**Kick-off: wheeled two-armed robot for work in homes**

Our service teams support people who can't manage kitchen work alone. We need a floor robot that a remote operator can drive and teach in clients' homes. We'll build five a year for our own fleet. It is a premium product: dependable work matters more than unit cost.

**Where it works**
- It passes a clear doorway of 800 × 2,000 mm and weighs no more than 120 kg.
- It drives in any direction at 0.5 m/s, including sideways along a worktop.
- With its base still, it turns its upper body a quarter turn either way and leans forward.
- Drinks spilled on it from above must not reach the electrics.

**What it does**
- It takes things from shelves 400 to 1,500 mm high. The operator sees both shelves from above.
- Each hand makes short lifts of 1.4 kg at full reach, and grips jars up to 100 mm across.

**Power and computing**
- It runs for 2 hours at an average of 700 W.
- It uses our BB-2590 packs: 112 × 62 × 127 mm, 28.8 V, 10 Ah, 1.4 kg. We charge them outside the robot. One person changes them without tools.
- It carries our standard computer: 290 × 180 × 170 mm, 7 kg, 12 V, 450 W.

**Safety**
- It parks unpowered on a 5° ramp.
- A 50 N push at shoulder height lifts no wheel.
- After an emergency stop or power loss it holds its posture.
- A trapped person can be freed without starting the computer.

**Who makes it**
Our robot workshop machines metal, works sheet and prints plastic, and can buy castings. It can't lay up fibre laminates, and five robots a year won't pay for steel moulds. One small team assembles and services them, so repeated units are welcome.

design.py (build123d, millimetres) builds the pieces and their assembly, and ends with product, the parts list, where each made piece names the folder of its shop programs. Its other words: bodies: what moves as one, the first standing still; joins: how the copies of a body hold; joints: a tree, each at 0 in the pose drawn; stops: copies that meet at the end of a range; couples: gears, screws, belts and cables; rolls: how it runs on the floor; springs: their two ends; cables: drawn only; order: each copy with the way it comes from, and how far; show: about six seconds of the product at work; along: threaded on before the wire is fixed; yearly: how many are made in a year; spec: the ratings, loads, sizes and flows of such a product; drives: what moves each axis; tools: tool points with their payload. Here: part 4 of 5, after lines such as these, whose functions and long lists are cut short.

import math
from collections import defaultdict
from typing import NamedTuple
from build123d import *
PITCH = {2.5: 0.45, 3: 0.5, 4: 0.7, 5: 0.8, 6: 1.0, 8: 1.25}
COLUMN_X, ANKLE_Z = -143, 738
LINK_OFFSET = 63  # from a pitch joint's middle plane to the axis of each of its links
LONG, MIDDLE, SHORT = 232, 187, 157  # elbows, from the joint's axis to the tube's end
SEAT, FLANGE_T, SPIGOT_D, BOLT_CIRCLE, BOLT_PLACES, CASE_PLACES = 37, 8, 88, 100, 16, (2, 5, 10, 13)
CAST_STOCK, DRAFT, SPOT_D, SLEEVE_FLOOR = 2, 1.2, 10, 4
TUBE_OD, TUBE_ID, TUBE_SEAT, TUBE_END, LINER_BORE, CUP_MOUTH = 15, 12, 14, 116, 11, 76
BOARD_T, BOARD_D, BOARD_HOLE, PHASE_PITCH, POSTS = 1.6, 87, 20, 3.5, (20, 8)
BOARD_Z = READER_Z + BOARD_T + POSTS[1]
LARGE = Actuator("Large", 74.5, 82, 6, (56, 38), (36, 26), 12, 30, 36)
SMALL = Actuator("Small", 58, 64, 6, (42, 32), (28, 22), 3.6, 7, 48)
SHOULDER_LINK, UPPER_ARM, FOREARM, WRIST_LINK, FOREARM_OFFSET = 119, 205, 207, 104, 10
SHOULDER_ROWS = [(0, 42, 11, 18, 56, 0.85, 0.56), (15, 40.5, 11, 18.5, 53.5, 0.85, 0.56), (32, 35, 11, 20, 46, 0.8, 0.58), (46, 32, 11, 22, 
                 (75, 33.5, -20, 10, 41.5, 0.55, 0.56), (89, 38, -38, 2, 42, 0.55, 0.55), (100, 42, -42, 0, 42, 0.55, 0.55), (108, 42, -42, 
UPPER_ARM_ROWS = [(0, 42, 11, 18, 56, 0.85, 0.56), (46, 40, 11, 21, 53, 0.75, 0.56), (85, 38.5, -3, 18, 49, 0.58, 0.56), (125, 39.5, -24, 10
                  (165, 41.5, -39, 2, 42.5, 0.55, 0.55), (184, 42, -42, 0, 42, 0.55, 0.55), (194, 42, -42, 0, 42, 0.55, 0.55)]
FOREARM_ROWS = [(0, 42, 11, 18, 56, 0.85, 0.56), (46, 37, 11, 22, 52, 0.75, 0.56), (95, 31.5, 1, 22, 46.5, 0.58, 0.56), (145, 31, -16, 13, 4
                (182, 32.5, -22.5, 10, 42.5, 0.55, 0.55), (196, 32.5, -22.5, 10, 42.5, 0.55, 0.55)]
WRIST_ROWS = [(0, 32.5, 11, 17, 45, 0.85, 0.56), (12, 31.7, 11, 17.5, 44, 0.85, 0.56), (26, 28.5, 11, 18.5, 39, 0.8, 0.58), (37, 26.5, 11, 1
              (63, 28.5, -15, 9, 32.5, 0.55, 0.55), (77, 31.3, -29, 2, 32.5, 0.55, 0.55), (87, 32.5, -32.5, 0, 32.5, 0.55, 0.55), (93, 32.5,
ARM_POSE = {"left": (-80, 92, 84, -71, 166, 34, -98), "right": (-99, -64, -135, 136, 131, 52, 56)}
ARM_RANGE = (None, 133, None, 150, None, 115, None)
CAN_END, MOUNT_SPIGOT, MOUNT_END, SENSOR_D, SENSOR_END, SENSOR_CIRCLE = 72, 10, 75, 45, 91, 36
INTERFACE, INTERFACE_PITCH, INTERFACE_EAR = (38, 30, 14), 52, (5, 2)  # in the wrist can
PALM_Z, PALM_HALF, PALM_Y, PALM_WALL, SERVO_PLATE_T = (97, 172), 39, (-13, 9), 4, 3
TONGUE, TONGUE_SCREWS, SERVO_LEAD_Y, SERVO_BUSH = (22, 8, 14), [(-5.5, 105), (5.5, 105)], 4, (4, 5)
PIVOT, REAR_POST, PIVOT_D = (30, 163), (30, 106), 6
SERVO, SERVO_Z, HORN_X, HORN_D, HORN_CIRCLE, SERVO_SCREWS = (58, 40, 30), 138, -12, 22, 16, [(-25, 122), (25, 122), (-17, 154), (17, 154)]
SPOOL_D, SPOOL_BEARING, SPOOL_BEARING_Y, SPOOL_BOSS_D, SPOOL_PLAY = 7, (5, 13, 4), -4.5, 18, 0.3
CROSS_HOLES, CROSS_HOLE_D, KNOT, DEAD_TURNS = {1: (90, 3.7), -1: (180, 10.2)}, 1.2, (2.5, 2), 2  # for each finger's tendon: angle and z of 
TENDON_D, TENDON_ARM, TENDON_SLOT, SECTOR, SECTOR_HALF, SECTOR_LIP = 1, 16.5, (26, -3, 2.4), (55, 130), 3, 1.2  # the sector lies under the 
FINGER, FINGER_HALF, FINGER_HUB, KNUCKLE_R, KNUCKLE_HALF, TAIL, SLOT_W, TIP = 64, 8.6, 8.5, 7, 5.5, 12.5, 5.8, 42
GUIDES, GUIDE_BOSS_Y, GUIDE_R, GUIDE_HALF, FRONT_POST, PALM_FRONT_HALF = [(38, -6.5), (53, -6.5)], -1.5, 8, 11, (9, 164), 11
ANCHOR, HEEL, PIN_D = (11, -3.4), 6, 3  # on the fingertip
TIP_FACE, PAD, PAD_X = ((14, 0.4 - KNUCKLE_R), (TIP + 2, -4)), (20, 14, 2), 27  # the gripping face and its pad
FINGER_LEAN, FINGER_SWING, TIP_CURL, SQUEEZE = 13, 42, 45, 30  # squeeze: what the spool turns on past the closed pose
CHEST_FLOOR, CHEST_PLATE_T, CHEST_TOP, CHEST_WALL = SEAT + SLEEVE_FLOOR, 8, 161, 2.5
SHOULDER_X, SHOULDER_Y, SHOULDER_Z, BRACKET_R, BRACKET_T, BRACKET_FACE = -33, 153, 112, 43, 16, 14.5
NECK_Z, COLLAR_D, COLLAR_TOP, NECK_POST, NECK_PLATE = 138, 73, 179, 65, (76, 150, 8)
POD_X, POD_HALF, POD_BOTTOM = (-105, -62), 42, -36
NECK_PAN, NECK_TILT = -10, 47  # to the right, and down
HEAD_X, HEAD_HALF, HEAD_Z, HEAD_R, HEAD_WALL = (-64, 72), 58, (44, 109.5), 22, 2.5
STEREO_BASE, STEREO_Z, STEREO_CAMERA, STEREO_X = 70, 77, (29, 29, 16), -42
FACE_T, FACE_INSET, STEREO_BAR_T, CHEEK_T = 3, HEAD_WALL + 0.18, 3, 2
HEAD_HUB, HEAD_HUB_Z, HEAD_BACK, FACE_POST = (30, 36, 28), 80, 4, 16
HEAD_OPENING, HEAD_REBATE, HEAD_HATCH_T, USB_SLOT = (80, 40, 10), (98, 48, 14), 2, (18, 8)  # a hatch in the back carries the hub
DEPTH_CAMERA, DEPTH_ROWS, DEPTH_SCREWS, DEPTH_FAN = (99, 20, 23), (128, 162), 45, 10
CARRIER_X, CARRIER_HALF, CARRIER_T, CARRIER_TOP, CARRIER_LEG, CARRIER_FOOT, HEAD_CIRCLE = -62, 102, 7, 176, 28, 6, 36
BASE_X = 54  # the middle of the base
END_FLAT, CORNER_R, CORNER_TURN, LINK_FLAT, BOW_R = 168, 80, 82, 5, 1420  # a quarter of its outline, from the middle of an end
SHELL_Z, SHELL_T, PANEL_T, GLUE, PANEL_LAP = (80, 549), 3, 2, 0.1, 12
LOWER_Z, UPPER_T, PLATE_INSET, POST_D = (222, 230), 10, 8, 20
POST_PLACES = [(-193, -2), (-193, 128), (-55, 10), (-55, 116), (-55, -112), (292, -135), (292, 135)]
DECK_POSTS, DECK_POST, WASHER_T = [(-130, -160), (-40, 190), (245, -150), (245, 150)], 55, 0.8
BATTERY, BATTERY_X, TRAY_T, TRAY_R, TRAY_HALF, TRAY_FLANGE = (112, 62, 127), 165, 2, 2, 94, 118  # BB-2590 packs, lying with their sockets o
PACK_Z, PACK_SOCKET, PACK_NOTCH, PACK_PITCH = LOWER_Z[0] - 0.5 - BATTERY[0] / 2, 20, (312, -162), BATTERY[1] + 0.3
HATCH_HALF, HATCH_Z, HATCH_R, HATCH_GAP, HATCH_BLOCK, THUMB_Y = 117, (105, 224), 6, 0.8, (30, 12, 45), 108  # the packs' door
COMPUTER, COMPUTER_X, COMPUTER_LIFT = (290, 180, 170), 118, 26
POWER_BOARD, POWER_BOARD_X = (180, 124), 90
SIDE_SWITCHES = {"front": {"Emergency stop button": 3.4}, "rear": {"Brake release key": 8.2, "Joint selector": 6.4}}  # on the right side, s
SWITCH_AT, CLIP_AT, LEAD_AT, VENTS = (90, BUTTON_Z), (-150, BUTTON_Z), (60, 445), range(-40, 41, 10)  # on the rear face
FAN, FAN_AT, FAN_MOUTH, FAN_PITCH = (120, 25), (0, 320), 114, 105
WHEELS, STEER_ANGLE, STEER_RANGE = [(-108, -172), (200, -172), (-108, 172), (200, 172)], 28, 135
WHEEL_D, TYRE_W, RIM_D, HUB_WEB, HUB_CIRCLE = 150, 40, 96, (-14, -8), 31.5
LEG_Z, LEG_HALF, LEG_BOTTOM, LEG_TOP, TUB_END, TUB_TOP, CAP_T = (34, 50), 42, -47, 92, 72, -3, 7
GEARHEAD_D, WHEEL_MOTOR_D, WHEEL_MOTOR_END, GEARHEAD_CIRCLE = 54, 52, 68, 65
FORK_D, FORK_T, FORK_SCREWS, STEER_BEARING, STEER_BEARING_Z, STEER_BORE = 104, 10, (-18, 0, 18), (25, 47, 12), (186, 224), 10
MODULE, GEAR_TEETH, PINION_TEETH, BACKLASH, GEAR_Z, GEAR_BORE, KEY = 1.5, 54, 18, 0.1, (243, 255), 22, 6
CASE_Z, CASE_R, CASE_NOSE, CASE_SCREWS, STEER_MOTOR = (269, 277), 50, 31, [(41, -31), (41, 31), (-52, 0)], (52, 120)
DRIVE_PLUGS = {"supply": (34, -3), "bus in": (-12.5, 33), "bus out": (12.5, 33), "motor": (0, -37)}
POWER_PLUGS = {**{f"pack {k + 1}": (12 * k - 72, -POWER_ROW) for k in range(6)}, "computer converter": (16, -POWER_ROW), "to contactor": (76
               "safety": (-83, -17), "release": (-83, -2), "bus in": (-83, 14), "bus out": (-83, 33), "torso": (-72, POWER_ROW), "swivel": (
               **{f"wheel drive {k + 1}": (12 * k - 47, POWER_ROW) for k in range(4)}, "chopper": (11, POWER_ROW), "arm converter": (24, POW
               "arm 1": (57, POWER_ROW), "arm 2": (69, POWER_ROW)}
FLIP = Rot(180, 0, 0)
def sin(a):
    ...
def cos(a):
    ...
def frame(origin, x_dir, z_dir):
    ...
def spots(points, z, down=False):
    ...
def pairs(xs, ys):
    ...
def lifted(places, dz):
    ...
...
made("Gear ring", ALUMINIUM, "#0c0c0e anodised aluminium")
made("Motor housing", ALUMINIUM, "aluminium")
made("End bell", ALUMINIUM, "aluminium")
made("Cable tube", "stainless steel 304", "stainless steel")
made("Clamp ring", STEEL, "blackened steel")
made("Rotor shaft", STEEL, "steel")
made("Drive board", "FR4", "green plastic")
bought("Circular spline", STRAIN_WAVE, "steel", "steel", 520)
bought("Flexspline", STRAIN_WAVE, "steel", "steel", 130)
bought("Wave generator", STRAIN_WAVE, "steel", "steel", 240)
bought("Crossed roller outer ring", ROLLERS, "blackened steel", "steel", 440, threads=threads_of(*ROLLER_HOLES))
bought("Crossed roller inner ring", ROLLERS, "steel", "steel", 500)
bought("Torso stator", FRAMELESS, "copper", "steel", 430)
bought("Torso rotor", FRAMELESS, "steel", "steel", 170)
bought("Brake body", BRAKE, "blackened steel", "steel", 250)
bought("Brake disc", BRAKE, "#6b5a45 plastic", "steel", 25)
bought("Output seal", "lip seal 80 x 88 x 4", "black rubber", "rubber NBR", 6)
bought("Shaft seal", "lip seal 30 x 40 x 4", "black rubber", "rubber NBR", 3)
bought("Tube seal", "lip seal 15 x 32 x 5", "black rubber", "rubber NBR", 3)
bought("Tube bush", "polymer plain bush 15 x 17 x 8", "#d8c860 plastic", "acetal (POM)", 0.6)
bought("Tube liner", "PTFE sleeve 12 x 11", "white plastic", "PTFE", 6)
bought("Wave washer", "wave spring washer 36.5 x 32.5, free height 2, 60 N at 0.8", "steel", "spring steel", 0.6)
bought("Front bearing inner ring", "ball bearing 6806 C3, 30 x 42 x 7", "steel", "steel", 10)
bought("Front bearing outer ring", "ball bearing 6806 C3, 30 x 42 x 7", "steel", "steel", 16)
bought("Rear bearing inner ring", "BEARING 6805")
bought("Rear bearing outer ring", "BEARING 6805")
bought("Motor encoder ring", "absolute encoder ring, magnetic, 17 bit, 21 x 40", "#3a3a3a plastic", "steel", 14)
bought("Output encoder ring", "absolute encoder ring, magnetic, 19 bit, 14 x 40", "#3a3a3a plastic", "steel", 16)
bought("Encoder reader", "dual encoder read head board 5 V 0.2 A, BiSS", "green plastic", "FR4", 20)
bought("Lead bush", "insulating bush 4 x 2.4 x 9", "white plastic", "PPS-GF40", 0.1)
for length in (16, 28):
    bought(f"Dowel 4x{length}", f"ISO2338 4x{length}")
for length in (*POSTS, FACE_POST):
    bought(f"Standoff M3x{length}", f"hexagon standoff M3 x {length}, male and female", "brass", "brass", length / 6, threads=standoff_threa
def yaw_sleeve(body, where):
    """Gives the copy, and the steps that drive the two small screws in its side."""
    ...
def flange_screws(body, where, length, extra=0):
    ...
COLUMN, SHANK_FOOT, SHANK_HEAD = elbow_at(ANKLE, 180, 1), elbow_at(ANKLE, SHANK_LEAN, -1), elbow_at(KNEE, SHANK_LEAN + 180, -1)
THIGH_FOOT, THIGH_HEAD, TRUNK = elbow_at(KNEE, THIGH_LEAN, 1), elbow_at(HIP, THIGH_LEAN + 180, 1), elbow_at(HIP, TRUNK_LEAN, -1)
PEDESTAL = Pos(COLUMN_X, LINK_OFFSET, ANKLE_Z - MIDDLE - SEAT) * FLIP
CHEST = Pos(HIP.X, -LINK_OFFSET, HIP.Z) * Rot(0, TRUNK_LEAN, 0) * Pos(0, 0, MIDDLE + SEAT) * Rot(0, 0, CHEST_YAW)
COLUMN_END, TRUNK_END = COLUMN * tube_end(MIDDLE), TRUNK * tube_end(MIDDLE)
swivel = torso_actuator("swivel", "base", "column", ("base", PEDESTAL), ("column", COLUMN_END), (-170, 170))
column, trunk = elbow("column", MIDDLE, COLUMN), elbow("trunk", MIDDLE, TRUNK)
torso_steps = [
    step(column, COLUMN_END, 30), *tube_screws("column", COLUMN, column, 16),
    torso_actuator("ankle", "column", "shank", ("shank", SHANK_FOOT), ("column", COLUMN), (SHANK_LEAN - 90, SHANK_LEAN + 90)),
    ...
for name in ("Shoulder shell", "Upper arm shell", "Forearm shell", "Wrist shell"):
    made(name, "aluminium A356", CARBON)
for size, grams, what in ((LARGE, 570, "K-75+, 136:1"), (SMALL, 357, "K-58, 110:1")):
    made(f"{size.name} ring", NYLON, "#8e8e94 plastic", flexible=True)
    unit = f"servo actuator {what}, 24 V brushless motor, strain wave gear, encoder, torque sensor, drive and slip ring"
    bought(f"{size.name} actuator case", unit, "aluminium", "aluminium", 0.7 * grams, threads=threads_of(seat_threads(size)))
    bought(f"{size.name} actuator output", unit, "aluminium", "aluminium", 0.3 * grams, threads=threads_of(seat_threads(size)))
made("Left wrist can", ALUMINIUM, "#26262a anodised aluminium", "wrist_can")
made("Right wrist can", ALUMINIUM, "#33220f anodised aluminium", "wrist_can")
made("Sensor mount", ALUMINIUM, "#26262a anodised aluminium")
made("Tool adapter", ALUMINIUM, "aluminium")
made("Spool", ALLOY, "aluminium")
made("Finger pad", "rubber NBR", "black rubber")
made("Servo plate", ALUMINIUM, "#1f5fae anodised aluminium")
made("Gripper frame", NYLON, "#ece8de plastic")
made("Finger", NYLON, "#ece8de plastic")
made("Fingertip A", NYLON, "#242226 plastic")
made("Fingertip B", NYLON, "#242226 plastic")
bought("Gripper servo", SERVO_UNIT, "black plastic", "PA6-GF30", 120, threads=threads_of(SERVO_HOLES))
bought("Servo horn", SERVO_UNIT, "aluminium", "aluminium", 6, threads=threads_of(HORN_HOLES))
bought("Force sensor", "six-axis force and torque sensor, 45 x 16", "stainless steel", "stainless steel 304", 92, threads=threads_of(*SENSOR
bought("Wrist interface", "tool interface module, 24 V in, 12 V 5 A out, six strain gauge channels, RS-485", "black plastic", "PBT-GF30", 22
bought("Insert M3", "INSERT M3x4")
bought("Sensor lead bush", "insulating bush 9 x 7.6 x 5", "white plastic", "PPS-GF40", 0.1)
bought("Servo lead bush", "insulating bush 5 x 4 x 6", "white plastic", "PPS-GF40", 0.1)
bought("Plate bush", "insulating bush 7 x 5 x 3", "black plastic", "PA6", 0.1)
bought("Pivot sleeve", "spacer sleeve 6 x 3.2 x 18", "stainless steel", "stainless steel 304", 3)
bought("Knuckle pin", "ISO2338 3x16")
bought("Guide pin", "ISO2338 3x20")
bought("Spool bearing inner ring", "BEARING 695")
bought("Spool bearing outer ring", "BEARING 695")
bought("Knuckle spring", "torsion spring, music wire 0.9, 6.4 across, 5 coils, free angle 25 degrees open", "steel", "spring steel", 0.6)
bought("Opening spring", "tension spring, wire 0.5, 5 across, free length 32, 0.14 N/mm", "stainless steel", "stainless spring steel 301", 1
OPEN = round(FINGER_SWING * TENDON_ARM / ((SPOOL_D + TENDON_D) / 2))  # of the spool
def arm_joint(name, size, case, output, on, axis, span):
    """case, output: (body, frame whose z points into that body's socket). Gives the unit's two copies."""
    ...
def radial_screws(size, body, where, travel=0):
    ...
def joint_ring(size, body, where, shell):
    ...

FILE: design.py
def near_link(bend):
    """The frame of the shell that comes before a bend; the bend's axis is its y, and z runs out along the arm."""
    return bend * frame((0, 0, 0), (0, 0, -1), (0, 1, 0))


def far_link(bend, angle):
    return bend * Rot(0, angle, 0) * frame((0, 0, 0), (0, 0, 1), (0, -1, 0))


def link_cable(body, shell, rows, length, offset, bend_end, roll_end_depth):
    """The two flat cables from one actuator's slip ring to the next, through the waist of the link. Drawn round"""
    waist = min(rows[1:-1], key=lambda r: r[4] - r[2])
    for y in (-3, 3):
        cable(1.2, (body, shell, (6, y, bend_end), (1, 0, 0.4)), (body, shell, (waist[0], y, (waist[2] + waist[4]) / 2 + 3), (1, 0, -0.4)),
              (body, shell, (length - roll_end_depth, y, offset + 6), (1, 0, -0.3)), finish="#d8c9a0 plastic")


def wound(body, horn, hand, leaves):
    """A tendon from its knot, through its cross hole and round the drum, to the point where it leaves.
    Two turns stay on with the fingers open: at a friction of 0.1 they leave 70 N of the peak pull of 250 N to the knot."""
    (mouth, z), (x, y, _), floor = CROSS_HOLES[hand], point(horn.inverse() * leaves), KNOT[1] - SPOOL_D / 2
    hole, wrap = horn * Rot(0, 0, mouth) * Pos(0, 0, z), 360 * DEAD_TURNS + (math.degrees(math.atan2(y, x)) - mouth) % 360
    along = lambda *places_: [(body, hole, (u, 0, 0), (1, 0, 0)) for u in places_]
    cable(KNOT[0] - 0.2, *along(-SPOOL_D / 2, floor), finish=CORD)
    turns = [wrap * k / 20 for k in range(1, 21)]
    return along(floor, SPOOL_D / 2 - 0.5) + [(body, hole * Rot(0, 0, a), ((SPOOL_D + TENDON_D) / 2, 0, hand * TENDON_D * a / 360), (0, 1, 0)) for a in turns]


def gripper(side, body, at):
    """Gives the group of the gripper, which is screwed to the adapter's tongue."""
    palm, plate, across = put("Gripper frame", body, at), put("Servo plate", body, at * SERVO_PLATE), at * Rot(-90, 0, 0)
    inserts = [put("Insert M3", body, at * p) for p in on_palm(SLEEVE_POSTS, PALM_FLOOR) + on_palm(REAR_POSTS, PALM_Y[1])]
    grip, horn, front = f"{side} grip", at * HORN, at * Pos(0, sum(PALM_Y) / 2, PALM_Z[1])
    servo, spool, cushion = [put("Gripper servo", body, at), put("Servo horn", grip, horn)], put("Spool", grip, horn), put("Finger pad", body, front)
    bearing = [put(f"Spool bearing {ring} ring", carrier, at * SPOOL_BOSS * FLIP) for ring, carrier in (("inner", grip), ("outer", body))]
    bush = put("Plate bush", body, at * SERVO_PLATE * Pos(0, SERVO_LEAD_Z, 0))
    # The bearing is bonded with the spool in it, so that the adhesive takes up the scatter of its printed seat.
    joins.extend([*([insert, palm, "press"] for insert in inserts), [cushion, palm, "glue"], [bearing[1], palm, "glue"], [bush, plate, "glue"]])
    hinge(grip, body, grip, horn, (-SQUEEZE, OPEN))
    # The peak is its current limit. At the rated torque each tendon pulls 190 N, and the pads pinch with 32 N; at the peak with 43 N.
    # The tendon's arm at the knuckle is 0.23 of that at the pivot, and the pad's 0.30, so a pinch keeps the fingertips on their stops.
    drives.append({"joint": grip, "by": servo, "rated": 1.5, "peak": 2, "speed": 300, "brake": False})
    steps, pegs = [step(palm, across, 10), step(inserts, across, 30), step(bearing, across, 20), step(cushion, front, 10)], []
    steps.append(step([put("Pivot sleeve", body, at * p) for p in on_palm(SLEEVE_POSTS, PALM_FLOOR)], across, 25))
    for hand, letter in ((1, "A"), (-1, "B")):
        pivot = frame((hand * PIVOT[0], 0, PIVOT[1]), (-hand * sin(FINGER_LEAN), 0, cos(FINGER_LEAN)), (0, hand, 0))
        root = at * pivot
        knuckle, link, end = root * Pos(FINGER, 0, 0), f"{side} finger {letter}", f"{side} fingertip {letter}"
        finger, tip, spring = put("Finger", link, root), put(f"Fingertip {letter}", end, knuckle), put("Knuckle spring", link, knuckle)
        pins = [put("Knuckle pin", end, knuckle * p) for p in spots([(0, 0), ANCHOR], -8)]
        guides = [put("Guide pin", link, root * Pos(*GUIDES[0], -10)), put("Knuckle pin", link, root * Pos(*GUIDES[1], -8))]
        pad = put("Finger pad", end, knuckle * pad_seat())
        joins.extend([*([copy, tip, "glue"] for copy in (*pins, pad)), *([guide, finger, "glue"] for guide in guides)])
        hinge(link, body, link, root, (0, FINGER_SWING))
        hinge(end, link, end, knuckle, (-TIP_CURL, 0), after={grip: OPEN})
        stops.extend({"joint": end, "at": angle, "between": [tip, finger]} for angle in (0, -TIP_CURL))
        couples.append({"follows": link, "drive": grip, "ratio": FINGER_SWING / OPEN, "cable": True})
        springs.append({"copy": spring, "from": [link, point(knuckle, -15, SLOT_FLOOR - SPRING_WIRE / 2, -SPRING_LEG_Z)], "to": [end, point(knuckle, 15, SLOT_FLOOR - SPRING_WIRE / 2, SPRING_LEG_Z)]})
        # Braided polyethylene, from the spool round a steel post and behind the two pins to an eye on the fingertip's pin
        drum, post = (point(pivot.inverse(), x, 0, z)[:2] for x, z in ((HORN_X, SERVO_Z), (hand * FRONT_POST[0], FRONT_POST[1])))
        run = drawn_along((*drum, hand * (SPOOL_D + TENDON_D) / 2), (*post, (PIVOT_D + TENDON_D) / 2), *[(*p, (PIN_D + TENDON_D) / 2) for p in GUIDES], (FINGER + ANCHOR[0] - PIN_D / 2, ANCHOR[1], 0))
        cable(TENDON_D, *wound(grip, horn, hand, root * Pos(run[0][0])), *[(carrier, root, *passing) for carrier, passing in zip((body, body, link, link, link, link, end), run[1:])], finish=CORD)
        pegs.append([link, point(root, -TAIL, 0, -hand * 5.7)])
        steps += [group(link, [step(finger, root, 10), step(guides, root, 25), step(spring, root * Rot(0, 90, 0), 25), step(tip, root * Rot(0, 90, 0), 25), step(pins, root, 30),
                               step(pad, knuckle * pad_seat(), 10)]), step(f"@{link}", across, 30)]
    opener = put("Opening spring", body, at * Pos(0, -5.7, PIVOT[1] - TAIL * cos(FINGER_LEAN)) * Rot(90, 0, 0))
    springs.append({"copy": opener, "from": pegs[0], "to": pegs[1]})
    steps.insert(5, step(opener, across, 25))
    steps += [group(f"{side} servo", [step(plate, across, 10), step(bush, across, 10), step(servo, across, 15), *screws("ISO7380", 3, 8, body, on_palm(SERVO_SCREWS, PALM_Y[1], True), at),
                                      step(spool, horn, 15), *screws("ISO4762", 2.5, 5, grip, SPOOL_HOLES[0].at, horn)]), step(f"@{side} servo", across, 25),
              *screws("ISO7380", 3, 25, body, on_palm(SLEEVE_POSTS, SERVO_FOOT), at), *screws("ISO7380", 3, 8, body, on_palm(REAR_POSTS, SERVO_FOOT), at)]
    # Between the pads. With can, sensor and gripper this is the arm's rating of a little over 2 kg, which holds for a lift; it carries 0.55 kg without end with the arm bent.
    tools.append({"on": palm, "at": point(at, 0, 0, round(PIVOT[1] + (FINGER + PAD_X) * cos(FINGER_LEAN))), "payload_kg": 1.4})
    return group(f"{side} gripper", steps)


def arm(side, mount, socket):
    """mount: the first joint's seam, z pointing out along the arm; socket: its bracket. Gives the arm as a group, without the first joint's ring."""
    q, link = ARM_POSE[side], [f"{side} link {k}" for k in range(8)]
    link[0] = "chest"
    span = [reach and (-reach - angle, reach - angle) for reach, angle in zip(ARM_RANGE, q)]
    shoulder = mount * Rot(0, 0, q[0]) * Pos(0, 0, SHOULDER_LINK)
    third = shoulder * Rot(0, q[1], 0) * Pos(0, 0, SHOULDER_LINK)
    elbow_joint = third * Rot(0, 0, q[2]) * Pos(0, 0, UPPER_ARM)
    fifth = elbow_joint * Rot(0, q[3], 0) * Pos(0, -FOREARM_OFFSET, FOREARM)
    wrist = fifth * Rot(0, 0, q[4]) * Pos(0, 0, WRIST_LINK)
    hand = wrist * Rot(0, q[5], 0) * Pos(0, 0, WRIST_LINK) * Rot(0, 0, q[6])
    can = hand * Rot(0, 0, 180 / SMALL.screws)
    shells = [("Shoulder shell", near_link(shoulder), SHOULDER_ROWS, SHOULDER_LINK, 0), ("Shoulder shell", far_link(shoulder, q[1]), SHOULDER_ROWS, SHOULDER_LINK, 0),
              ("Upper arm shell", near_link(elbow_joint), UPPER_ARM_ROWS, UPPER_ARM, 0), ("Forearm shell", far_link(elbow_joint, q[3]), FOREARM_ROWS, FOREARM, FOREARM_OFFSET),
              ("Wrist shell", near_link(wrist), WRIST_ROWS, WRIST_LINK, 0), ("Wrist shell", far_link(wrist, q[5]), WRIST_ROWS, WRIST_LINK, 0)]
    bend = [None, *(where for _, where, *_ in shells)]
    roll = [socket, *(where * roll_end(length, offset) for _, where, _, length, offset in shells), can]
    steps, rings = [], []
    copies = [None, *(put(name, link[k], where) for k, (name, where, *_) in enumerate(shells, 1)), put(f"{side.title()} wrist can", link[7], can)]
    for k in range(7):  # joint k + 1 lies between link k and link k + 1
        size, sockets = LARGE if k < 4 else SMALL, bend if k % 2 else roll
        near, far = (link[k], sockets[k]), (link[k + 1], sockets[k + 1])
        case, output = (far, near) if k in (2, 6) else (near, far)  # the case lies where there is room for it
        unit = arm_joint(f"{side} arm {k + 1}", size, case, output, link[k], near[1] if k % 2 else far[1], span[k])
        steps += [step(unit, far[1], 45), *(radial_screws(size, *near) if k else []), step(copies[k + 1], far[1], 45), *radial_screws(size, *far, 45 if k == 3 else 0)]
        if 0 < k < 6:
            rings.append(joint_ring(size, *near, copies[k]))
    for k, (_, where, rows, length, offset) in enumerate(shells):
        at_bend, at_roll = LARGE if k < 4 else SMALL, LARGE if k < 3 else SMALL
        link_cable(link[k + 1], where, rows, length, offset, (at_bend.nose if k % 2 else at_bend.body)[1], (at_roll.body if k in (2, 3) else at_roll.nose)[1])
    tool, mouth = link[7], can * CAN_MOUTH
    holder, bush = put("Sensor mount", tool, mouth), put("Sensor lead bush", tool, mouth)
    adapter, liner = put("Tool adapter", tool, hand), put("Servo lead bush", tool, hand * Pos(0, SERVO_LEAD_Y, 0))
    joins.extend([[bush, holder, "glue"], [liner, adapter, "glue"]])
    steps += [group(f"{side} sensor", [step(holder, hand, 10), step(bush, hand, 10), step(put("Force sensor", tool, hand), hand, 10),
                                       *screws("ISO4762", 3, 10, tool, SENSOR_MOUNT_HOLES[1].at, mouth), step(adapter, hand, 10), step(liner, hand, 10),
                                       *screws("ISO10642", 3, 10, tool, ADAPTER_HOLES[0].at, hand), step(put("Wrist interface", tool, mouth), mouth, 10), *screws("ISO4762", 2.5, 5, tool, INTERFACE_SCREWS, mouth)]),
              step(f"@{side} sensor", hand, 35), *radial_screws(SMALL, tool, mouth), gripper(side, tool, hand), step(f"@{side} gripper", hand, 25),
              *screws("ISO7380", 4, 12, tool, on_palm(TONGUE_SCREWS, PALM_Y[0], True), hand), *rings]
    foot = CAN_END - MOUNT_SPIGOT
    cable(2.5, (tool, hand, (0, 0, SMALL.body[1]), (0, 0, 1)), (tool, hand, (0, 0, foot - INTERFACE[2]), (0, 0, 1)))  # from the last slip ring to the interface
    cable(2, (tool, hand, (0, -2, foot), (0, 0, 1)), (tool, hand, (0, -2, MOUNT_END - 6), (0, 0, 1)), (tool, hand, (0, -3.6, MOUNT_END + 6), (0, -0.4, 1)))  # force sensor
    for x, finish in ((-0.7, "#6a3560 rubber"), (0.7, "black rubber")):  # the servo's supply and its bus
        cable(1.3, (tool, hand, (x, 2, foot), (0, 0, 1)), (tool, hand, (x, 2.2, MOUNT_END + 2), (0, 0.05, 1)), (tool, hand, (x, 3.4, SENSOR_END - 2), (0, 0.06, 1)), (tool, hand, (x, SERVO_LEAD_Y, PALM_Z[0] + 6), (0, 0.1, 1)),
              (tool, hand, (x, SERVO_FOOT - 1, SERVO_LEAD_Z), (0, 1, 0)), (tool, hand, (x, SERVO_FOOT + 14, PALM_Z[0] - 4), (0, 1, -0.5)), (tool, hand, (x, SERVO_FOOT + 32, PALM_Z[0] + 1), (0, 0, 1)),
              (tool, hand, (x, SERVO_FOOT + 18, SERVO_Z - SERVO[1] / 2), (0, -0.4, 1)), finish=finish)
    return group(f"{side} arm", steps)


# ---------------------------------------------------------------- chest, neck and head
DARK = "#141416 anodised aluminium"
made("Chest plate", ALUMINIUM, DARK)
made("Shoulder bracket", ALUMINIUM, DARK)
made("Neck socket", ALUMINIUM, DARK)
made("Chest front", NYLON, WHITE)
made("Chest back", NYLON, WHITE)
made("Chest pod", NYLON, BLACK)
made("Neck ring", NYLON, "#1c1a1e plastic", "small_ring", flexible=True)
made("Neck skirt", "rubber NBR", "black rubber", flexible=True)
made("Chest plug", "rubber NBR", "black rubber")
made("Roof plug", "rubber NBR", "black rubber")
made("Head plug", ALUMINIUM, "aluminium")
made("Head shell", NYLON, WHITE)
made("Head face", "acrylic", "#140e0c plastic")
made("Head hatch", ALUMINIUM, WHITE)
made("Stereo bar", ALUMINIUM, DARK)
made("Camera carrier", ALUMINIUM, DARK)
made("Cheek plate", ALUMINIUM, "#3c3c40 anodised aluminium")
bought("Neck post", f"hexagon standoff M5 x {NECK_POST}, male and female", "aluminium", "aluminium", 10, threads=standoff_threads(NECK_POST, 5))
bought("Speaker", "USB speaker and microphone unit 5 V 3 W", "black plastic", "ABS", 60)
bought("Camera hub", "USB 3 hub, 7 ports, 12 V 20 W", "#303034 paint", "aluminium", 140)
bought("Chest grommet", "strain relief grommet 29 x 22 for a panel of 8", "black rubber", "rubber EPDM", 5)
bought("Head hub", "USB 3 hub module, 6 ports, 5 V", "black plastic", "ABS", 35, threads=threads_of(HEAD_HUB_HOLES))
bought("Arm splitter", "distribution block 24 V 10 A with RS-485, one plug in and two out", "#5a5c60 plastic", "PBT-GF30", 12)
bought("Stereo camera", "5 megapixel USB 3 camera with fisheye lens, 5 V 2 W", "black plastic", "aluminium", 55, threads=threads_of(STEREO_HOLES))
bought("Depth camera", "depth camera D415, USB 3, 5 V 2 W", "aluminium", "aluminium", 66, threads=threads_of(DEPTH_HOLES))

bought("Depth camera window", "depth camera D415, USB 3, 5 V 2 W", "#08080a plastic", "glass", 6)


seal_steps = []  # for when the chest covers are on


def inserts_in(host, body, seats, where):
    copies = [put("Insert M3", body, where * p) for p in seats]
    joins.extend([copy, host, "press"] for copy in copies)
    return step(copies, where * seats[0], 10)


def head(neck):
    """neck: the pan joint's seam, z up. Gives the steps from the pan actuator on."""
    tilt = neck * Rot(0, 0, NECK_PAN + 180) * Pos(0, 0, WRIST_LINK)
    lower, upper, at = near_link(tilt), far_link(tilt, NECK_TILT), tilt * Rot(0, NECK_TILT, 0) * Rot(0, 0, 180)
    foot, top = lower * roll_end(WRIST_LINK), upper * roll_end(WRIST_LINK)
    shells = put("Wrist shell", "neck", lower), put("Wrist shell", "head", upper)
    pan = arm_joint("neck pan", SMALL, ("chest", neck * FLIP), ("neck", foot), "chest", neck, (-90 - NECK_PAN, 90 - NECK_PAN))
    nod = arm_joint("neck tilt", SMALL, ("neck", lower), ("head", upper), "neck", lower, (-30 - NECK_TILT, 80 - NECK_TILT))
    link_cable("neck", lower, WRIST_ROWS, WRIST_LINK, 0, SMALL.body[1], SMALL.nose[1])
    ring = put("Neck ring", "neck", lower)
    joins.append([ring, shells[0], "clamp"])
    skirt = put("Neck skirt", "neck", lower)
    joins.append([skirt, shells[0], "glue"])  # with silicone sealant, as are the plugs
    seal_steps.append({"put": [skirt], "in_place": "opened"})
    shell, face, bar = put("Head shell", "head", at), put("Head face", "head", at * FACE_FRAME), at * FACE_FRAME * Pos(0, 0, HEAD_X[0] + 3 - STEREO_X)
    plugs = [put("Roof plug", "head", at * Pos(x, y, 0)) for x, y in DEPTH_LEADS]
    joins.extend([plug, shell, "glue"] for plug in plugs)
    back = at * HEAD_HATCH
    hatch = [step(put("Head hatch", "head", back), back, 10), step(put("Head hub", "head", back), back, -10), *screws("ISO7380", 3, 6, "head", spots(HUB_SCREWS, HEAD_HATCH_T), back, lock="nylon patch")]
    port = lambda side, z: ("head", at, (HEAD_LEADS[0] + 4, side * HEAD_HUB[1] / 2, HEAD_HUB_Z + z), (0.1, -side, 0))
    stereo = [step(put("Stereo bar", "head", bar), bar, 10), step([put("Stereo camera", "head", bar * p) for p in spots(LENSES, 0)], bar, -35),
              *screws("ISO7380", 3, 8, "head", facing(STEREO_X - 3, STEREO_SCREWS), at)]
    skull = [step(shell, at, 10), inserts_in(shell, "head", facing(STEREO_X, STEREO_BAR_SCREWS), at), inserts_in(shell, "head", spots(HATCH_SCREWS, 0), back),
             group("stereo pair", stereo), step("@stereo pair", bar, 50), step([put(f"Standoff M3x{FACE_POST}", "head", at * p) for p in facing(STEREO_X - STEREO_BAR_T, STEREO_BAR_SCREWS)], bar, 30),
             step(face, bar, 15), *screws("ISO7380", 3, 8, "head", facing(HEAD_X[0], STEREO_BAR_SCREWS), at, lock="nylon patch")]
    carrier = [step(put("Camera carrier", "head", at), at, 10)]
    for side in (1, -1):
        for z in DEPTH_ROWS:
            seat = at * wing(side) * Pos(0, z, 0)
            carrier.append(step([put("Depth camera", "head", seat), put("Depth camera window", "head", seat)], seat, 20))
            x, y = DEPTH_LEADS[side > 0]
            lane = 2 if z == DEPTH_ROWS[1] else -2
            cable(3.5, ("head", seat, (0, 0, 0), (0, 0, -1)), ("head", seat, (0, 0, -14), (0, 0, -1)), *[("head", at, (x + math.copysign(ROOF_LANE, lane), y, HEAD_Z[1] + rise), (0, 0, -1)) for rise in (2, -8)],
                  ("head", at, (20, side * 41, STEREO_Z + 8 + 2 * lane), (1, 0, -0.2)), port(side, 5 + 2 * lane))
        cheek = at * Pos(0, side * (CARRIER_HALF + 1) + 1, 0) * Rot(90, 0, 0)
        carrier += [step(put("Cheek plate", "head", cheek), cheek, -10 * side),
                    *screws("ISO7380", 3, 8, "head", [Pos(x, side * (CARRIER_HALF + 2), z) * Rot(-90 * side, 0, 0) for x, z in CHEEK_SCREWS], at)]
        cable(3.5, ("head", at, (STEREO_X + STEREO_CAMERA[2], side * 42, STEREO_Z), (1, 0, 0)), ("head", at, (20, side * 42, STEREO_Z - 2), (1, 0, 0)), port(side, -7))
    carrier += screws("ISO7380", 3, 10, "head", DEPTH_SEATS, at)
    for d, x, y, bow in NECK_LOOPS:  # loops from head to chest, with slack for pan and tilt
        cable(d, ("head", at, (HEAD_LEADS[0] + x, y, HEAD_HUB_Z - HEAD_HUB[0] / 2), (0, 0, -1)), ("head", at, (HEAD_LEADS[0] + x, y, HEAD_Z[0] - 12), (0.2, 0, -1)),
              ("chest", CHEST, (34 + bow, y, 240), (0.25, 0, -1)), ("chest", CHEST, (HEAD_LEAD_X + x, y, CHEST_TOP + 8), (0, 0, -1)),
              ("chest", CHEST, (HEAD_LEAD_X + x, y, CHEST_TOP - 14), (0, 0, -1)), ("chest", CHEST, (HUB_AT[0] + x, 2 * y - 50, 112 + y), (0, -1, -0.4)),
              ("chest", CHEST, (HUB_AT[0] + x, HUB_AT[1] + 2 * y, PLATE_TOP + 30), (0, -0.3, -1)))
    return [step(pan, neck, 45), *radial_screws(SMALL, "chest", neck * FLIP), step(shells[0], neck, 35), *radial_screws(SMALL, "neck", foot),
            step(nod, upper, 45), *radial_screws(SMALL, "neck", lower), step(shells[1], upper, 35), *radial_screws(SMALL, "head", upper), {"put": [ring], "in_place": "opened"},
            step(put("Head plug", "head", top), at, 20), *radial_screws(SMALL, "head", top), group("head shell", skull), step("@head shell", at, 75),
            group("camera carrier", carrier), step("@camera carrier", at, 15), *screws("ISO4762", 4, 16, "head", CARRIER_HOLES[0].at, at), step(plugs, at, 15),
            group("head hatch", hatch), step("@head hatch", back, 40), *screws("ISO7380", 3, 8, "head", spots(HATCH_SCREWS, HEAD_HATCH_T), back, lock="nylon patch")]


def from_splitter(y):
    return "chest", CHEST, (SPLITTER_X - 3, y, PLATE_TOP + SPLITTER[2]), (-0.7, 0, 1)


def to_shoulder(k):
    """Between the neck's posts to an arm's first actuator; k is 1 on the right."""
    return ("chest", CHEST, (-12, k * 42, 98), (-0.7, k, 0.2)), ("chest", CHEST, (SHOULDER_X, k * (SHOULDER_Y - LARGE.body[1]), SHOULDER_Z), (0, k, 0.2))


def chest():
    """Gives the steps from the waist's sleeve to the finished arms and head."""
    pod, plate = put("Chest pod", "chest", CHEST), put("Chest plate", "chest", CHEST)
    speaker = put("Speaker", "chest", CHEST * Pos(POD_X[0] + CHEST_WALL + 0.1, 0, 0) * Rot(0, 90, 0))
    joins.append([speaker, pod, "glue"])
    mounts = {side: CHEST * Pos(SHOULDER_X, k * SHOULDER_Y, SHOULDER_Z) * Rot(-90 * k, 0, 0) for side, k in (("left", -1), ("right", 1))}
    sockets = {side: CHEST * frame((SHOULDER_X, k * SHOULDER_Y, SHOULDER_Z), (k, 0, 0), (0, -k, 0)) for side, k in (("left", -1), ("right", 1))}
    brackets = {side: put("Shoulder bracket", "chest", where) for side, where in sockets.items()}
    hub, neck = CHEST * Pos(*HUB_AT, PLATE_TOP) * Rot(0, 0, 90), CHEST * Pos(SHOULDER_X, 0, NECK_Z)
    sleeve, plugs = yaw_sleeve("chest", CHEST)
    steps = [step(sleeve, CHEST, 90), *plugs,
             group("chest frame", [step(plate, CHEST, 10), step(list(brackets.values()), CHEST, 10), *screws("ISO4762", 5, 18, "chest", spots(BRACKET_SCREWS, CHEST_FLOOR, True), CHEST),
                                   step(put("Chest grommet", "chest", CHEST * Pos(*LEAD_HOLE, PLATE_TOP) * FLIP), CHEST, 15),
                                   step(put("Camera hub", "chest", hub), CHEST, 10), *screws("ISO7380", 4, 8, "chest", unit_ears(36), hub)]),
             step("@chest frame", CHEST, 20), *flange_screws("chest", CHEST, 20, SLEEVE_FLOOR),
             step(put("Arm splitter", "chest", CHEST), CHEST, 10), *screws("ISO7380", 3, 10, "chest", spots(SPLITTER_SCREWS, PLATE_TOP + 3), CHEST),
             step([put("Neck post", "chest", CHEST * p) for p in spots(NECK_POSTS, PLATE_TOP)], CHEST, 15), step(put("Neck socket", "chest", neck * FLIP), CHEST, 10),
             *screws("ISO4762", 5, 16, "chest", NECK_HOLES[1].at, neck * FLIP), *head(neck)]
    for side, mount in mounts.items():
        steps += [arm(side, mount, sockets[side]), step(f"@{side} arm", mount, 45), *radial_screws(LARGE, "chest", sockets[side]), joint_ring(LARGE, "chest", sockets[side], brackets[side])]
    for half, outward in (("front", -1), ("back", 1)):
        if half == "front":
            steps += [group("chest pod", [step(pod, CHEST, 10), step(speaker, CHEST, 75), inserts_in(pod, "chest", spots(POD_SCREWS, CHEST_FLOOR), CHEST)]),
                      step("@chest pod", CHEST, -10), *screws("ISO7380", 3, 12, "chest", spots(POD_SCREWS, PLATE_TOP), CHEST)]
        cover, seats = put(f"Chest {half}", "chest", CHEST), spots(CHEST_BOSSES[half], PLATE_TOP, True)
        steps += [group(f"chest {half}", [step(cover, CHEST, 10), inserts_in(cover, "chest", seats, CHEST)]), step(f"@chest {half}", CHEST * Rot(0, 90, 0), 120 * outward),
                  *screws("ISO7380", 3, 12, "chest", lifted(seats, CHEST_PLATE_T), CHEST, 90)]
    plug = put("Chest plug", "chest", CHEST * Pos(HEAD_LEAD_X, 0, 0))
    joins.append([plug, cover, "glue"])  # in the back cover
    steps += [step(plug, CHEST, 15), *seal_steps]
    cable(7, from_splitter(7), ("chest", CHEST, (32, 16, 87), (-1, 0.4, 0.45)), *to_shoulder(1))
    cable(5, from_splitter(-5), ("chest", CHEST, (30, -3, 86), (-1, 0, 0.2)), ("chest", CHEST, (-15, 0, 88), (-1, 0, 0.1)), ("chest", CHEST, (SHOULDER_X, 0, NECK_Z - SMALL.body[1]), (0, 0, 1)))
    cable(2.5, ("chest", CHEST, (POD_X[0] + 20, 0, SPEAKER[2] / 2), (0.2, 0, 1)), ("chest", CHEST, (POD_X[0] + 24, 0, PLATE_TOP + 2), (0, 0, 1)), ("chest", CHEST, (-35, -40, 72), (1, -0.4, 0)), ("chest", CHEST, (8, -54, 70), (1, -0.4, 0)),
          ("chest", CHEST, (HUB_AT[0], HUB_AT[1] + 18, PLATE_TOP + 20), (0, -1, 0)))
    return steps


# ---------------------------------------------------------------- base
for half in ("Front", "Rear"):
    made(f"{half} shell", "ABS", WHITE)
    made(f"{half} panel", "acrylic", "#08080a plastic")
made("Deck", "ABS", "#0a0a0c plastic")
made("Gutter", NYLON, BLACK)
made("Shell lug", NYLON, "white plastic")
made("Wheel cover", NYLON, "#e6dfc8 plastic")
made("Upper plate", ALUMINIUM, DARK)
made("Battery door", ALUMINIUM, "#0c0c0e anodised aluminium")
for name in ("Lower plate", "Post", "Battery bar", "Door block", "Wheel hub", "Steering housing", "Steering spacer", "Gear case"):
    made(name, ALUMINIUM, "aluminium")
made("Wheel bracket", ALLOY, "aluminium")
made("Steering shaft", ALLOY, "aluminium")
made("Steering gear", "steel C45", "blackened steel")
made("Steering pinion", STEEL, "blackened steel")
made("Battery tray", "aluminium 5052-H32", "aluminium")
made("Battery slide", "aluminium 5052-H32", "#c4c6ca anodised aluminium")
made("Computer tray", "aluminium 5052-H32", "aluminium")
made("Power board", "FR4", "green plastic")
WHEEL_UNIT = "brushless motor 28 V 120 W with encoder, spring-applied brake 0.1 N m and planetary gearbox 25:1, flange output"
STEER_UNIT = "brushless motor 28 V 70 W with encoder and planetary gearbox 43:1"
STEER_ENCODER = "hollow shaft absolute encoder 15 mm, 5 V"
bought("Wheel gearmotor", WHEEL_UNIT, "#1c1c1e paint", "steel", 890)
bought("Wheel gearmotor flange", WHEEL_UNIT, "steel", "steel", 130, threads=threads_of(WHEEL_FLANGE_HOLES))
bought("Steering gearmotor", STEER_UNIT, "#1c1c1e paint", "steel", 780, threads=threads_of(STEER_MOTOR_HOLES))
bought("Steering gearmotor shaft", STEER_UNIT, "steel", "steel", 30)
bought("Steering encoder", STEER_ENCODER, "black plastic", "PBT-GF30", 25)
bought("Steering encoder hub", STEER_ENCODER, "aluminium", "aluminium", 6)
bought("Tyre", "solid rubber tyre 150 x 40, bore 96", "#55555a rubber", "rubber NR", 420)
bought("Steering bearing inner ring", "BEARING 6005")
bought("Steering bearing outer ring", "BEARING 6005")
bought("Key", "parallel key DIN 6885 A 6 x 6 x 14", "steel", "steel C45", 4)
bought("Shaft nut, thread lock", "ISO4035 M20x1")
bought("Set screw, thread lock", "ISO4026 M5x6")
bought("Battery", "lithium-ion battery pack BB-2590, 28.8 V 10 Ah, with protection and thermistor", "#4a4f3a plastic", "PC-ABS V0", 1400)
bought("Computer", "computer with 18-core processor, graphics card and fans, 12 V 450 W", "#2a2c30 paint", "aluminium", 7000, threads=threads_of(COMPUTER_HOLES))
bought("Fan", "fan 120 x 25 with finger guards and M4 inserts, 12 V 6 W, 180 m3/h", "black plastic", "PBT-GF30", 210, threads=threads_of(FAN_HOLES))
bought("Emergency stop button", "emergency stop button 22 mm, two break contacts", "red plastic", "PA6-GF30", 50, threads=[{"male": True, "d": 22, "pitch": 1, "from": [0, 0, 0], "to": [0, 0, -12]}])
bought("Power switch", "selector switch 22 mm, two make contacts", "black plastic", "PA6-GF30", 40, threads=pieces["Emergency stop button"]["threads"])
bought("Brake release key", "key switch 22 mm, spring return, one make contact 6 A", "black plastic", "PA6-GF30", 60, threads=pieces["Emergency stop button"]["threads"])
bought("Joint selector", "rotary switch 22 mm, one pole, off and five ways, break before make, 2 A", "black plastic", "PA6-GF30", 45, threads=pieces["Emergency stop button"]["threads"])
bought("Battery plug", "blind-mate plug for BB-2590, 15 A", "black plastic", "PA6-GF30", 30, threads=threads_of(PACK_PLUG_HOLES))
bought("Thumb screw", "knurled thumb screw DIN 464 M5 x 12", "blackened steel", "steel", 15, threads=[{"male": True, "d": 5, "pitch": PITCH[5], "from": [0, 0, 0], "to": [0, 0, -12]}])
bought("Bundle clip", "cushioned P-clip 22 x 13", "black rubber", "stainless steel 304", 9)
bought("Sealing washer", "NYLON M4", "black plastic")
bought("Lock nut M4", "ISO10511 M4")
bought("Switch nut", "ring nut M22 x 1", "black plastic", "PA6-GF30", 3, threads=[{"male": False, "d": 22, "pitch": 1, "from": [0, 0, 0], "to": [0, 0, 5]}])
bought("Grommet", "strain relief grommet 29 x 22 for a panel of 2", "black rubber", "rubber EPDM", 3)
bought("Deck post", f"hexagon standoff M4 x {DECK_POST}, male and female", "aluminium", "aluminium", 6, threads=standoff_threads(DECK_POST, 4))
WORLD, ALONG = Pos(), Rot(0, 90, 0)
WHEEL_NAMES = ("front left", "rear left", "front right", "rear right")
rolling = []


def wheel_module(k):
    """Gives the steps that fit one module to the lower plate."""
    name, at, heading = WHEEL_NAMES[k], module_at(k), STEER_ANGLE + (180 if WHEELS[k][1] > 0 else 0)
    fork, wheel, pinion = f"{name} steer", f"{name} wheel", f"{name} pinion"
    turned = Pos(*WHEELS[k], 0) * Rot(0, 0, heading)
    axle = turned * Pos(0, 0, WHEEL_D / 2) * Rot(90, 0, 0)
    mesh = heading - (0 if WHEELS[k][0] < BASE_X else 180)
    spindle = at * Pos(CENTRES, 0, 0) * Rot(0, 0, 180 + (180 / PINION_TEETH - mesh * GEAR_TEETH / PINION_TEETH) % (360 / PINION_TEETH))
    housing, shaft, hub, tyre = put("Steering housing", "base", at), put("Steering shaft", fork, turned), put("Wheel hub", wheel, axle), put("Tyre", wheel, axle)
    bearings = [[put(f"Steering bearing {ring} ring", body, at * Pos(0, 0, z)) for ring, body in (("inner", fork), ("outer", "base"))] for z in STEER_BEARING_Z]
    drive, steer = [put("Wheel gearmotor", fork, axle), put("Wheel gearmotor flange", wheel, axle)], [put("Steering gearmotor", "base", at * Pos(CENTRES, 0, 0)), put("Steering gearmotor shaft", pinion, spindle)]
    encoder, gears = [put("Steering encoder", "base", at), put("Steering encoder hub", fork, turned)], [put("Steering pinion", pinion, spindle), put("Steering gear", fork, turned)]
    key, set_screw = put("Key", fork, turned * KEY_AT), spindle * PINION_HOLES[0].at[0]
    joins.extend([[tyre, hub, "glue"], [encoder[1], shaft, "glue"], [key, shaft, "press"], [bearings[0][1], housing, "press"]])
    hinge(fork, "base", fork, turned, (-STEER_RANGE - STEER_ANGLE, STEER_RANGE - STEER_ANGLE))
    hinge(wheel, fork, wheel, axle)
    hinge(pinion, "base", pinion, spindle)
    couples.append({"follows": pinion, "drive": fork, "ratio": -GEAR_TEETH / PINION_TEETH, "between": gears})
    # A wheel motor's 120 W at 3750 rpm are 0.3 N m, which give 6.5 N m at the wheel through 25:1 at 85%.
    # The four brakes hold 130 N at the tyres: a slope of 7 degrees, or a stop from 0.5 m/s within 0.1 m.
    drives.extend([{"joint": fork, "by": steer, "rated": 12, "peak": 20, "speed": 180, "brake": False}, {"joint": wheel, "by": drive, "rated": 6, "peak": 15, "speed": 900, "brake": True}])
    rolling.append([wheel, tyre])
    inward, y = 1 if WHEELS[k][0] < BASE_X else -1, LOWER_UNITS[0][4][k][1]
    socket = lambda dx: ("base", WORLD, (DRIVES_X - inward * dx, y, LOWER_Z[1] + 80), (0, 0, -1))
    cable(5.5, (fork, axle, (11, WHEEL_MOTOR_D / 2 - 2, WHEEL_MOTOR_END - 6), (0, 1, 0)), (fork, axle, (11, LEG_TOP - 26, LEG_Z[1]), (0, 0, -1)), (fork, axle, (11, LEG_TOP - 25, LEG_Z[0] + 2), (0, 0.2, -1)),
          (fork, axle, (8, LEG_TOP - 15, 21), (-0.4, 0.6, -0.7)), (fork, turned, (0, 0, FORK_Z + 6), (0, 0, 1)), ("base", at, (0, 0, STEER_END + 10), (0, 0, 1)), ("base", at, (54, 36, 345), (1, 0, 0)), socket(35))
    cable(5, ("base", at, (CENTRES, 0, CASE_Z[1] + STEER_MOTOR[1]), (0, 0, 1)), ("base", at, (CENTRES + 30, 0, CASE_Z[1] + STEER_MOTOR[1] + 25), (1, 0, 0)), socket(15))
    cable(2.5, ("base", at, (0, -17, STEER_END), (0, 0, 1)), ("base", at, (54, -32, 335), (1, 0, 0)), socket(25), finish="grey rubber")
    return [group(f"{name} bearings", [step(housing, at, 10), step(bearings[0], at, -20), step(put("Steering spacer", fork, turned), at, 45), step(bearings[1], at, 20)]), step(f"@{name} bearings", at, 70),
            *screws("ISO4762", 5, 12, "base", STEER_HOUSING_HOLES[0].at, at),
            group(f"{name} fork", [step(put("Wheel bracket", fork, axle), axle, 10), step(drive, axle, -45), *screws("ISO4762", 5, 14, fork, GEARHEAD_SCREWS, axle),
                                   group(f"{name} tyre", [step(hub, axle, 10), step(tyre, axle, 45)]), step(f"@{name} tyre", axle, -40), *screws("ISO7380", 5, 14, wheel, WHEEL_HUB_HOLES[0].at, axle),
                                   step(put("Wheel cover", fork, axle), axle, 10), *screws("ISO7380", 3, 10, fork, spots(CAP_SCREWS, TUB_END + CAP_T - 2), axle),
                                   step(shaft, at, 10), *screws("ISO4762", 6, 20, fork, spots(pairs(FORK_SCREWS, (-LEG_MIDDLE,)), FORK_Z + FORK_T), turned)]),
            step(f"@{name} fork", at, -130), step(key, turned * KEY_AT, 10), step(gears[1], at, 60), step(put("Shaft nut, thread lock", fork, turned * Pos(0, 0, GEAR_Z[1])), at, 40),
            group(f"{name} gear case", [step(steer, at, 10), step(gears[0], at, -40), step(put("Set screw, thread lock", pinion, set_screw), set_screw, 30),
                                        step(put("Gear case", "base", at), at, -50), *screws("ISO4762", 4, 14, "base", STEER_MOTOR_SCREWS, at, 50)]),
            step(f"@{name} gear case", at, 65), *screws("ISO4762", 5, 55, "base", spots(CASE_SCREWS, CASE_Z[1]), at),
            step(encoder, at, 20), *screws("ISO7380", 3, 8, "base", spots(ENCODER_SCREWS, CASE_Z[1] + 2), at)]


def units_on(units, z):
    steps = []
    for name, what, size, grams, where in units:
        bought(name, what, "#3a3d44 paint", "aluminium", grams)
        seats = [Pos(x, y, z) * Rot(0, 0, turn) for x, y, turn in where]
        steps += [step([put(name, "base", p) for p in seats], WORLD, 20), *screws("ISO7380", 4, 8, "base", [p * ear for p in seats for ear in unit_ears(size[0])])]
    return steps


def pack_at(row, place):
    return frame((BATTERY_X + row * 0.15, place * PACK_PITCH, PACK_Z), (0, 0, 1), (row, 0, 0))


def plug_at(row, place):
    return frame((DOOR_X if row > 0 else BAR_AT.position.X + BAR[2], place * PACK_PITCH, SOCKET_Z), (0, 1, 0), (-row, 0, 0))


def with_plugs(name, where, row, thickness):
    """The bar or the door as a group, with the plugs of its row of packs."""
    seats = [plug_at(row, k) for k in (-1, 0, 1)]
    return group(name.lower(), [step(put(name, "base", where), WORLD, 10), step([put("Battery plug", "base", p) for p in seats], seats[0], 20),
                                *screws("ISO7380", 3, 8, "base", [p * screw for p in seats for screw in spots(PLUG_SCREWS, -thickness, True)])])

def batteries():
    """The packs go in through the rear on their slide, the front three on to their plugs; the door brings the plugs of the others, and holds the slide in."""
    door, slide = frame((DOOR_X, 0, 0), (0, 1, 0), (1, 0, 0)), put("Battery slide", "base", Pos(BATTERY_X, 0, LOWER_Z[0] - BATTERY_TRAY[1]))
    return [step(slide, ALONG, 300), *(step(put("Battery", "base", pack_at(x, y)), ALONG, 230 - 65 * x) for x, y in pairs((-1, 1), (-1, 0, 1))), with_plugs("Battery door", door, 1, SHELL_T), step("@battery door", ALONG, 50),
            step([put("Thumb screw", "base", door * p) for p in spots(pairs((-THUMB_Y, THUMB_Y), (SOCKET_Z,)), SHELL_T)], ALONG, 15)]


def chassis():
    battery_tray, tray, board = Pos(BATTERY_X, 0, LOWER_Z[0]) * FLIP, Pos(COMPUTER_X, 0, LOWER_Z[1]), Pos(POWER_BOARD_X, 0, UPPER_Z[1])
    (sleeve, plugs), gutter = yaw_sleeve("base", PEDESTAL), put("Gutter", "base", Pos(COLUMN_X, LINK_OFFSET, UPPER_Z[1]))
    joins.append([gutter, sleeve, "glue"])  # with silicone sealant
    steps = [step(put("Lower plate", "base", WORLD), WORLD, 10), step([put("Post", "base", p) for p in spots(POST_PLACES, LOWER_Z[1])], WORLD, 10),
             *screws("ISO4762", 8, 25, "base", spots(POST_PLACES, LOWER_Z[0], True)),
             with_plugs("Battery bar", BAR_AT, -1, BAR[2]), step("@battery bar", WORLD, -10), *screws("ISO7380", 4, 10, "base", BAR_SCREWS, BAR_AT),
             step(put("Battery tray", "base", battery_tray), WORLD, -70), *screws("ISO7380", 4, 8, "base", spots(BATTERY_TRAY[2], TRAY_T), battery_tray),
             step([put("Door block", "base", p) for p in BLOCKS], WORLD, -10), *screws("ISO4762", 4, 16, "base", LOWER_HOLES[-1].at)]
    steps += [*(s for k in range(4) for s in wheel_module(k)), *units_on(LOWER_UNITS, LOWER_Z[1]),
              group("computer", [step(put("Computer tray", "base", tray), WORLD, 10), step(put("Computer", "base", tray * Pos(0, 0, COMPUTER_LIFT)), WORLD, 10),
                                 *screws("ISO7380", 4, 8, "base", spots(COMPUTER_SCREWS, COMPUTER_TRAY[1], True), tray)]),
              step("@computer", WORLD, 250), *screws("ISO7380", 4, 8, "base", spots(COMPUTER_TRAY[2], TRAY_T), tray), swivel,
              group("pedestal", [step(put("Upper plate", "base", WORLD), WORLD, 10), step(sleeve, WORLD, 10), step("@swivel actuator", WORLD, 170),
                                 *flange_screws("base", PEDESTAL, 75, SLEEVE_FLOOR + UPPER_T - FLANGE_T)]),
              step("@pedestal", WORLD, 90), *screws("ISO4762", 8, 25, "base", spots(POST_PLACES, UPPER_Z[1])), step(gutter, WORLD, 100), *plugs, *units_on(UPPER_UNITS, UPPER_Z[1]),
              step([put(f"Standoff M3x{POSTS[1]}", "base", board * p) for p in spots(POWER_POSTS, 0)], WORLD, 10), step(put("Power board", "base", board * Pos(0, 0, POSTS[1])), WORLD, 10),
              *screws("ISO4762", 3, 6, "base", spots(POWER_POSTS, POSTS[1] + BOARD_T), board), step([put("Deck post", "base", p) for p in spots(DECK_POSTS, UPPER_Z[1])], WORLD, 12)]
    return steps


FAN_SEAT = HALVES["rear"] * end_face(*FAN_AT) * Pos(0, 0, SHELL_T + GLUE + PANEL_T)
SWITCH_SEAT, CLIP_SEAT = (HALVES["rear"] * end_face(*place) * FLIP for place in (SWITCH_AT, CLIP_AT))
SIDE_SEATS = {name: HALVES[half] * side_face(half, turn) * FLIP for half, switches in SIDE_SWITCHES.items() for name, turn in switches.items()}
STOP_SEAT, RELEASE_SEAT, SELECTOR_SEAT = SIDE_SEATS.values()


def panel_switch(name, seat, sag=0):
    return [step(put(name, "base", seat), seat, 45), step(put("Switch nut", "base", seat * Pos(0, 0, -SHELL_T - 5 - sag)), seat, -40)]


def base_covers():
    steps = []
    for half, at in HALVES.items():
        shell, panel, inward = put(f"{half.title()} shell", "base", at), put(f"{half.title()} panel", "base", at), at * ALONG
        lugs = [put("Shell lug", "base", p) for upper in (False, True) for p in lug_places(half, upper)]
        joins.extend([[panel, shell, "glue"], *[[lug, panel if lug == lugs[-1] and half == "rear" else shell, "glue"] for lug in lugs]])
        bench = [step(shell, WORLD, 10), step(panel, WORLD, 430), step(lugs[:2], WORLD, -150), step(lugs[2:], WORLD, 90)]
        for name in SIDE_SWITCHES[half]:
            bench += panel_switch(name, SIDE_SEATS[name], 14 ** 2 / (2 * BOW_R))
        if half == "rear":
            bench += [*panel_switch("Power switch", SWITCH_SEAT), step(put("Bundle clip", "base", CLIP_SEAT), CLIP_SEAT, 10),
                      *screws("ISO7380", 4, 12, "base", [Pos(0, 0, 2)], CLIP_SEAT, lock="with lock nut"), step(put("Lock nut M4", "base", CLIP_SEAT * Pos(0, 0, -SHELL_T) * FLIP), CLIP_SEAT, -12),
                      step(put("Grommet", "base", at * end_face(*LEAD_AT) * Pos(0, 0, SHELL_T + GLUE)), CLIP_SEAT, 10), step(put("Fan", "base", FAN_SEAT), FAN_SEAT, 20),
                      *screws("ISO7380", 4, 10, "base", lifted(FAN_HOLES.at, PANEL_T), FAN_SEAT, lock="nylon patch")]
        steps += [group(f"{half} shell", bench), step(f"@{half} shell", inward, -360),
                  *screws("ISO7380", 4, 12, "base", [p * LUG_SCREW for upper in (False, True) for p in lug_places(half, upper)], travel=150)]
    washers = [put("Sealing washer", "base", HALVES["front"] * p) for p in DECK_HOLES.at]
    return [*steps, {"put": [put("Deck", "base", HALVES["front"])], "path": [[0, 0, 26], [160, 0, 0]]}, step(washers, WORLD, 25),
            *screws("ISO7380", 4, 10, "base", lifted(DECK_HOLES.at, WASHER_T), HALVES["front"], 40, "nylon patch")]


def rounded(through, bend):
    """Straight runs between (body, frame, point), with a bend at each corner, as the points of a cable."""
    at = [(where * Pos(*p)).position for _, where, p in through]
    legs = [b - a for a, b in zip(at, at[1:])]
    points = [(through[0][0], at[0], legs[0])]
    for (body, _, _), corner, a, b in zip(through[1:], at[1:], legs, legs[1:]):
        back = min(bend * max(0.3, math.tan(math.radians(a.get_angle(b) / 2))), 0.48 * a.length, 0.48 * b.length)
        points += [(body, corner - a.normalized() * back, a), (body, corner + b.normalized() * back, b)]
    return [(body, WORLD, tuple(p), tuple(heading)) for body, p, heading in [*points, (through[-1][0], at[-1], legs[-1])]]


def lead(d, finish, *through):
    cable(d, *rounded(through, 3.5 * d), finish=finish)


def in_base(*points):
    return [("base", WORLD, p) for p in points]


def on_power_board(plug, aside=0):
    """From a plug of the power board, straight up."""
    x, y = POWER_PLUGS[plug]
    return in_base(*[(x + POWER_BOARD_X + aside, y, UPPER_Z[1] + POSTS[1] + BOARD_T + rise) for rise in (0, 36)])


BUS_WAYS = {"bus out": (-80, 80), "bus in": (-80, 74)}  # clear of the slot's corner


def down_from(plug, aside=0, to=445):
    """The same, and on down through the slot in the upper plate."""
    x, y = POWER_PLUGS[plug]
    x, y = BUS_WAYS.get(plug, (x, math.copysign(86, y)))
    return on_power_board(plug, aside) + in_base(*[(x + POWER_BOARD_X + aside, y, z) for z in (UPPER_Z[1] + 45, to)])


def through_joint(case, output, lane):
    """Along an actuator's cable tube, from the output's side to the board's."""
    return [(output, case[1], (*lane, -CUP_MOUTH)), (*case, (*lane, BOARD_Z + 9.5))]


def at_plug(case, plug, aside):
    x, y = DRIVE_PLUGS[plug]
    return (*case, (x, y + aside, BOARD_Z + BOARD_T + 5))


def off_board(body, first, lane):
    """Over the rim of a drive board."""
    return body, first, (56, 6 + 2 * lane[1], BOARD_Z + 5 + min(lane[0], 0))


def along_link(body, first, length, lane):
    """From the board in a link's first elbow, through the band, into its second."""
    y, z = 2 * lane[1], 2 * lane[0]
    return [off_board(body, first, lane), (body, first, (110, y, 84 + z)), (body, first, (length + 50, y, 80 + z))]


def torso_wiring():
    """The supply trunk is spliced behind each board's plug, so that no plug passes another joint's current; the swivel has a branch of its own."""
    cases = [("base", PEDESTAL), ("shank", SHANK_FOOT), ("thigh", THIGH_FOOT), ("trunk", TRUNK), ("trunk", TRUNK_END)]
    for d, finish, lane, aside in ((4.4, "red rubber", (1.3, 2.3), 2.5), (4.4, "black rubber", (1.3, -2.3), -2.5), (4, "grey rubber", (-2.7, 0), 0)):
        y, z = 2 * lane[1], 2 * lane[0]
        tubes = [through_joint(case, output, lane) for case, output in zip(cases, ("column", "column", "shank", "thigh"))]
        runs = [[tubes[0][0], ("column", COLUMN, (90, y, 78 + z)), *tubes[1]], [*along_link("shank", SHANK_FOOT, LONG, lane), *tubes[2]],
                [*along_link("thigh", THIGH_FOOT, MIDDLE, lane), *tubes[3]], [off_board("trunk", TRUNK, lane), ("trunk", TRUNK, (76, y, LINK_OFFSET + 10 + z))]]
        into, onward = ("supply", "supply") if aside else ("bus in", "bus out")
        beside = in_base((-36, LINK_OFFSET + y, 440), (-70, LINK_OFFSET + y, 384 + z))
        if aside:
            lead(3, finish, *down_from("swivel", aside, 440), *beside, at_plug(cases[0], into, aside))
            first = [*down_from("torso", 1.4 * aside, 447), *in_base((-40, LINK_OFFSET + 3 * y, 447), (-70, LINK_OFFSET + 3 * y, 355)), ("base", PEDESTAL, (*lane, BOARD_Z + 40))]
        else:
            lead(d, finish, *down_from("bus out", to=440), *beside, at_plug(cases[0], into, aside))
            first = [at_plug(cases[0], onward, aside), tubes[0][1]]
        for k, run in enumerate(runs):
            lead(d, finish, *([at_plug(cases[k], onward, aside)] if k else first), *run, at_plug(cases[k + 1], into, aside))
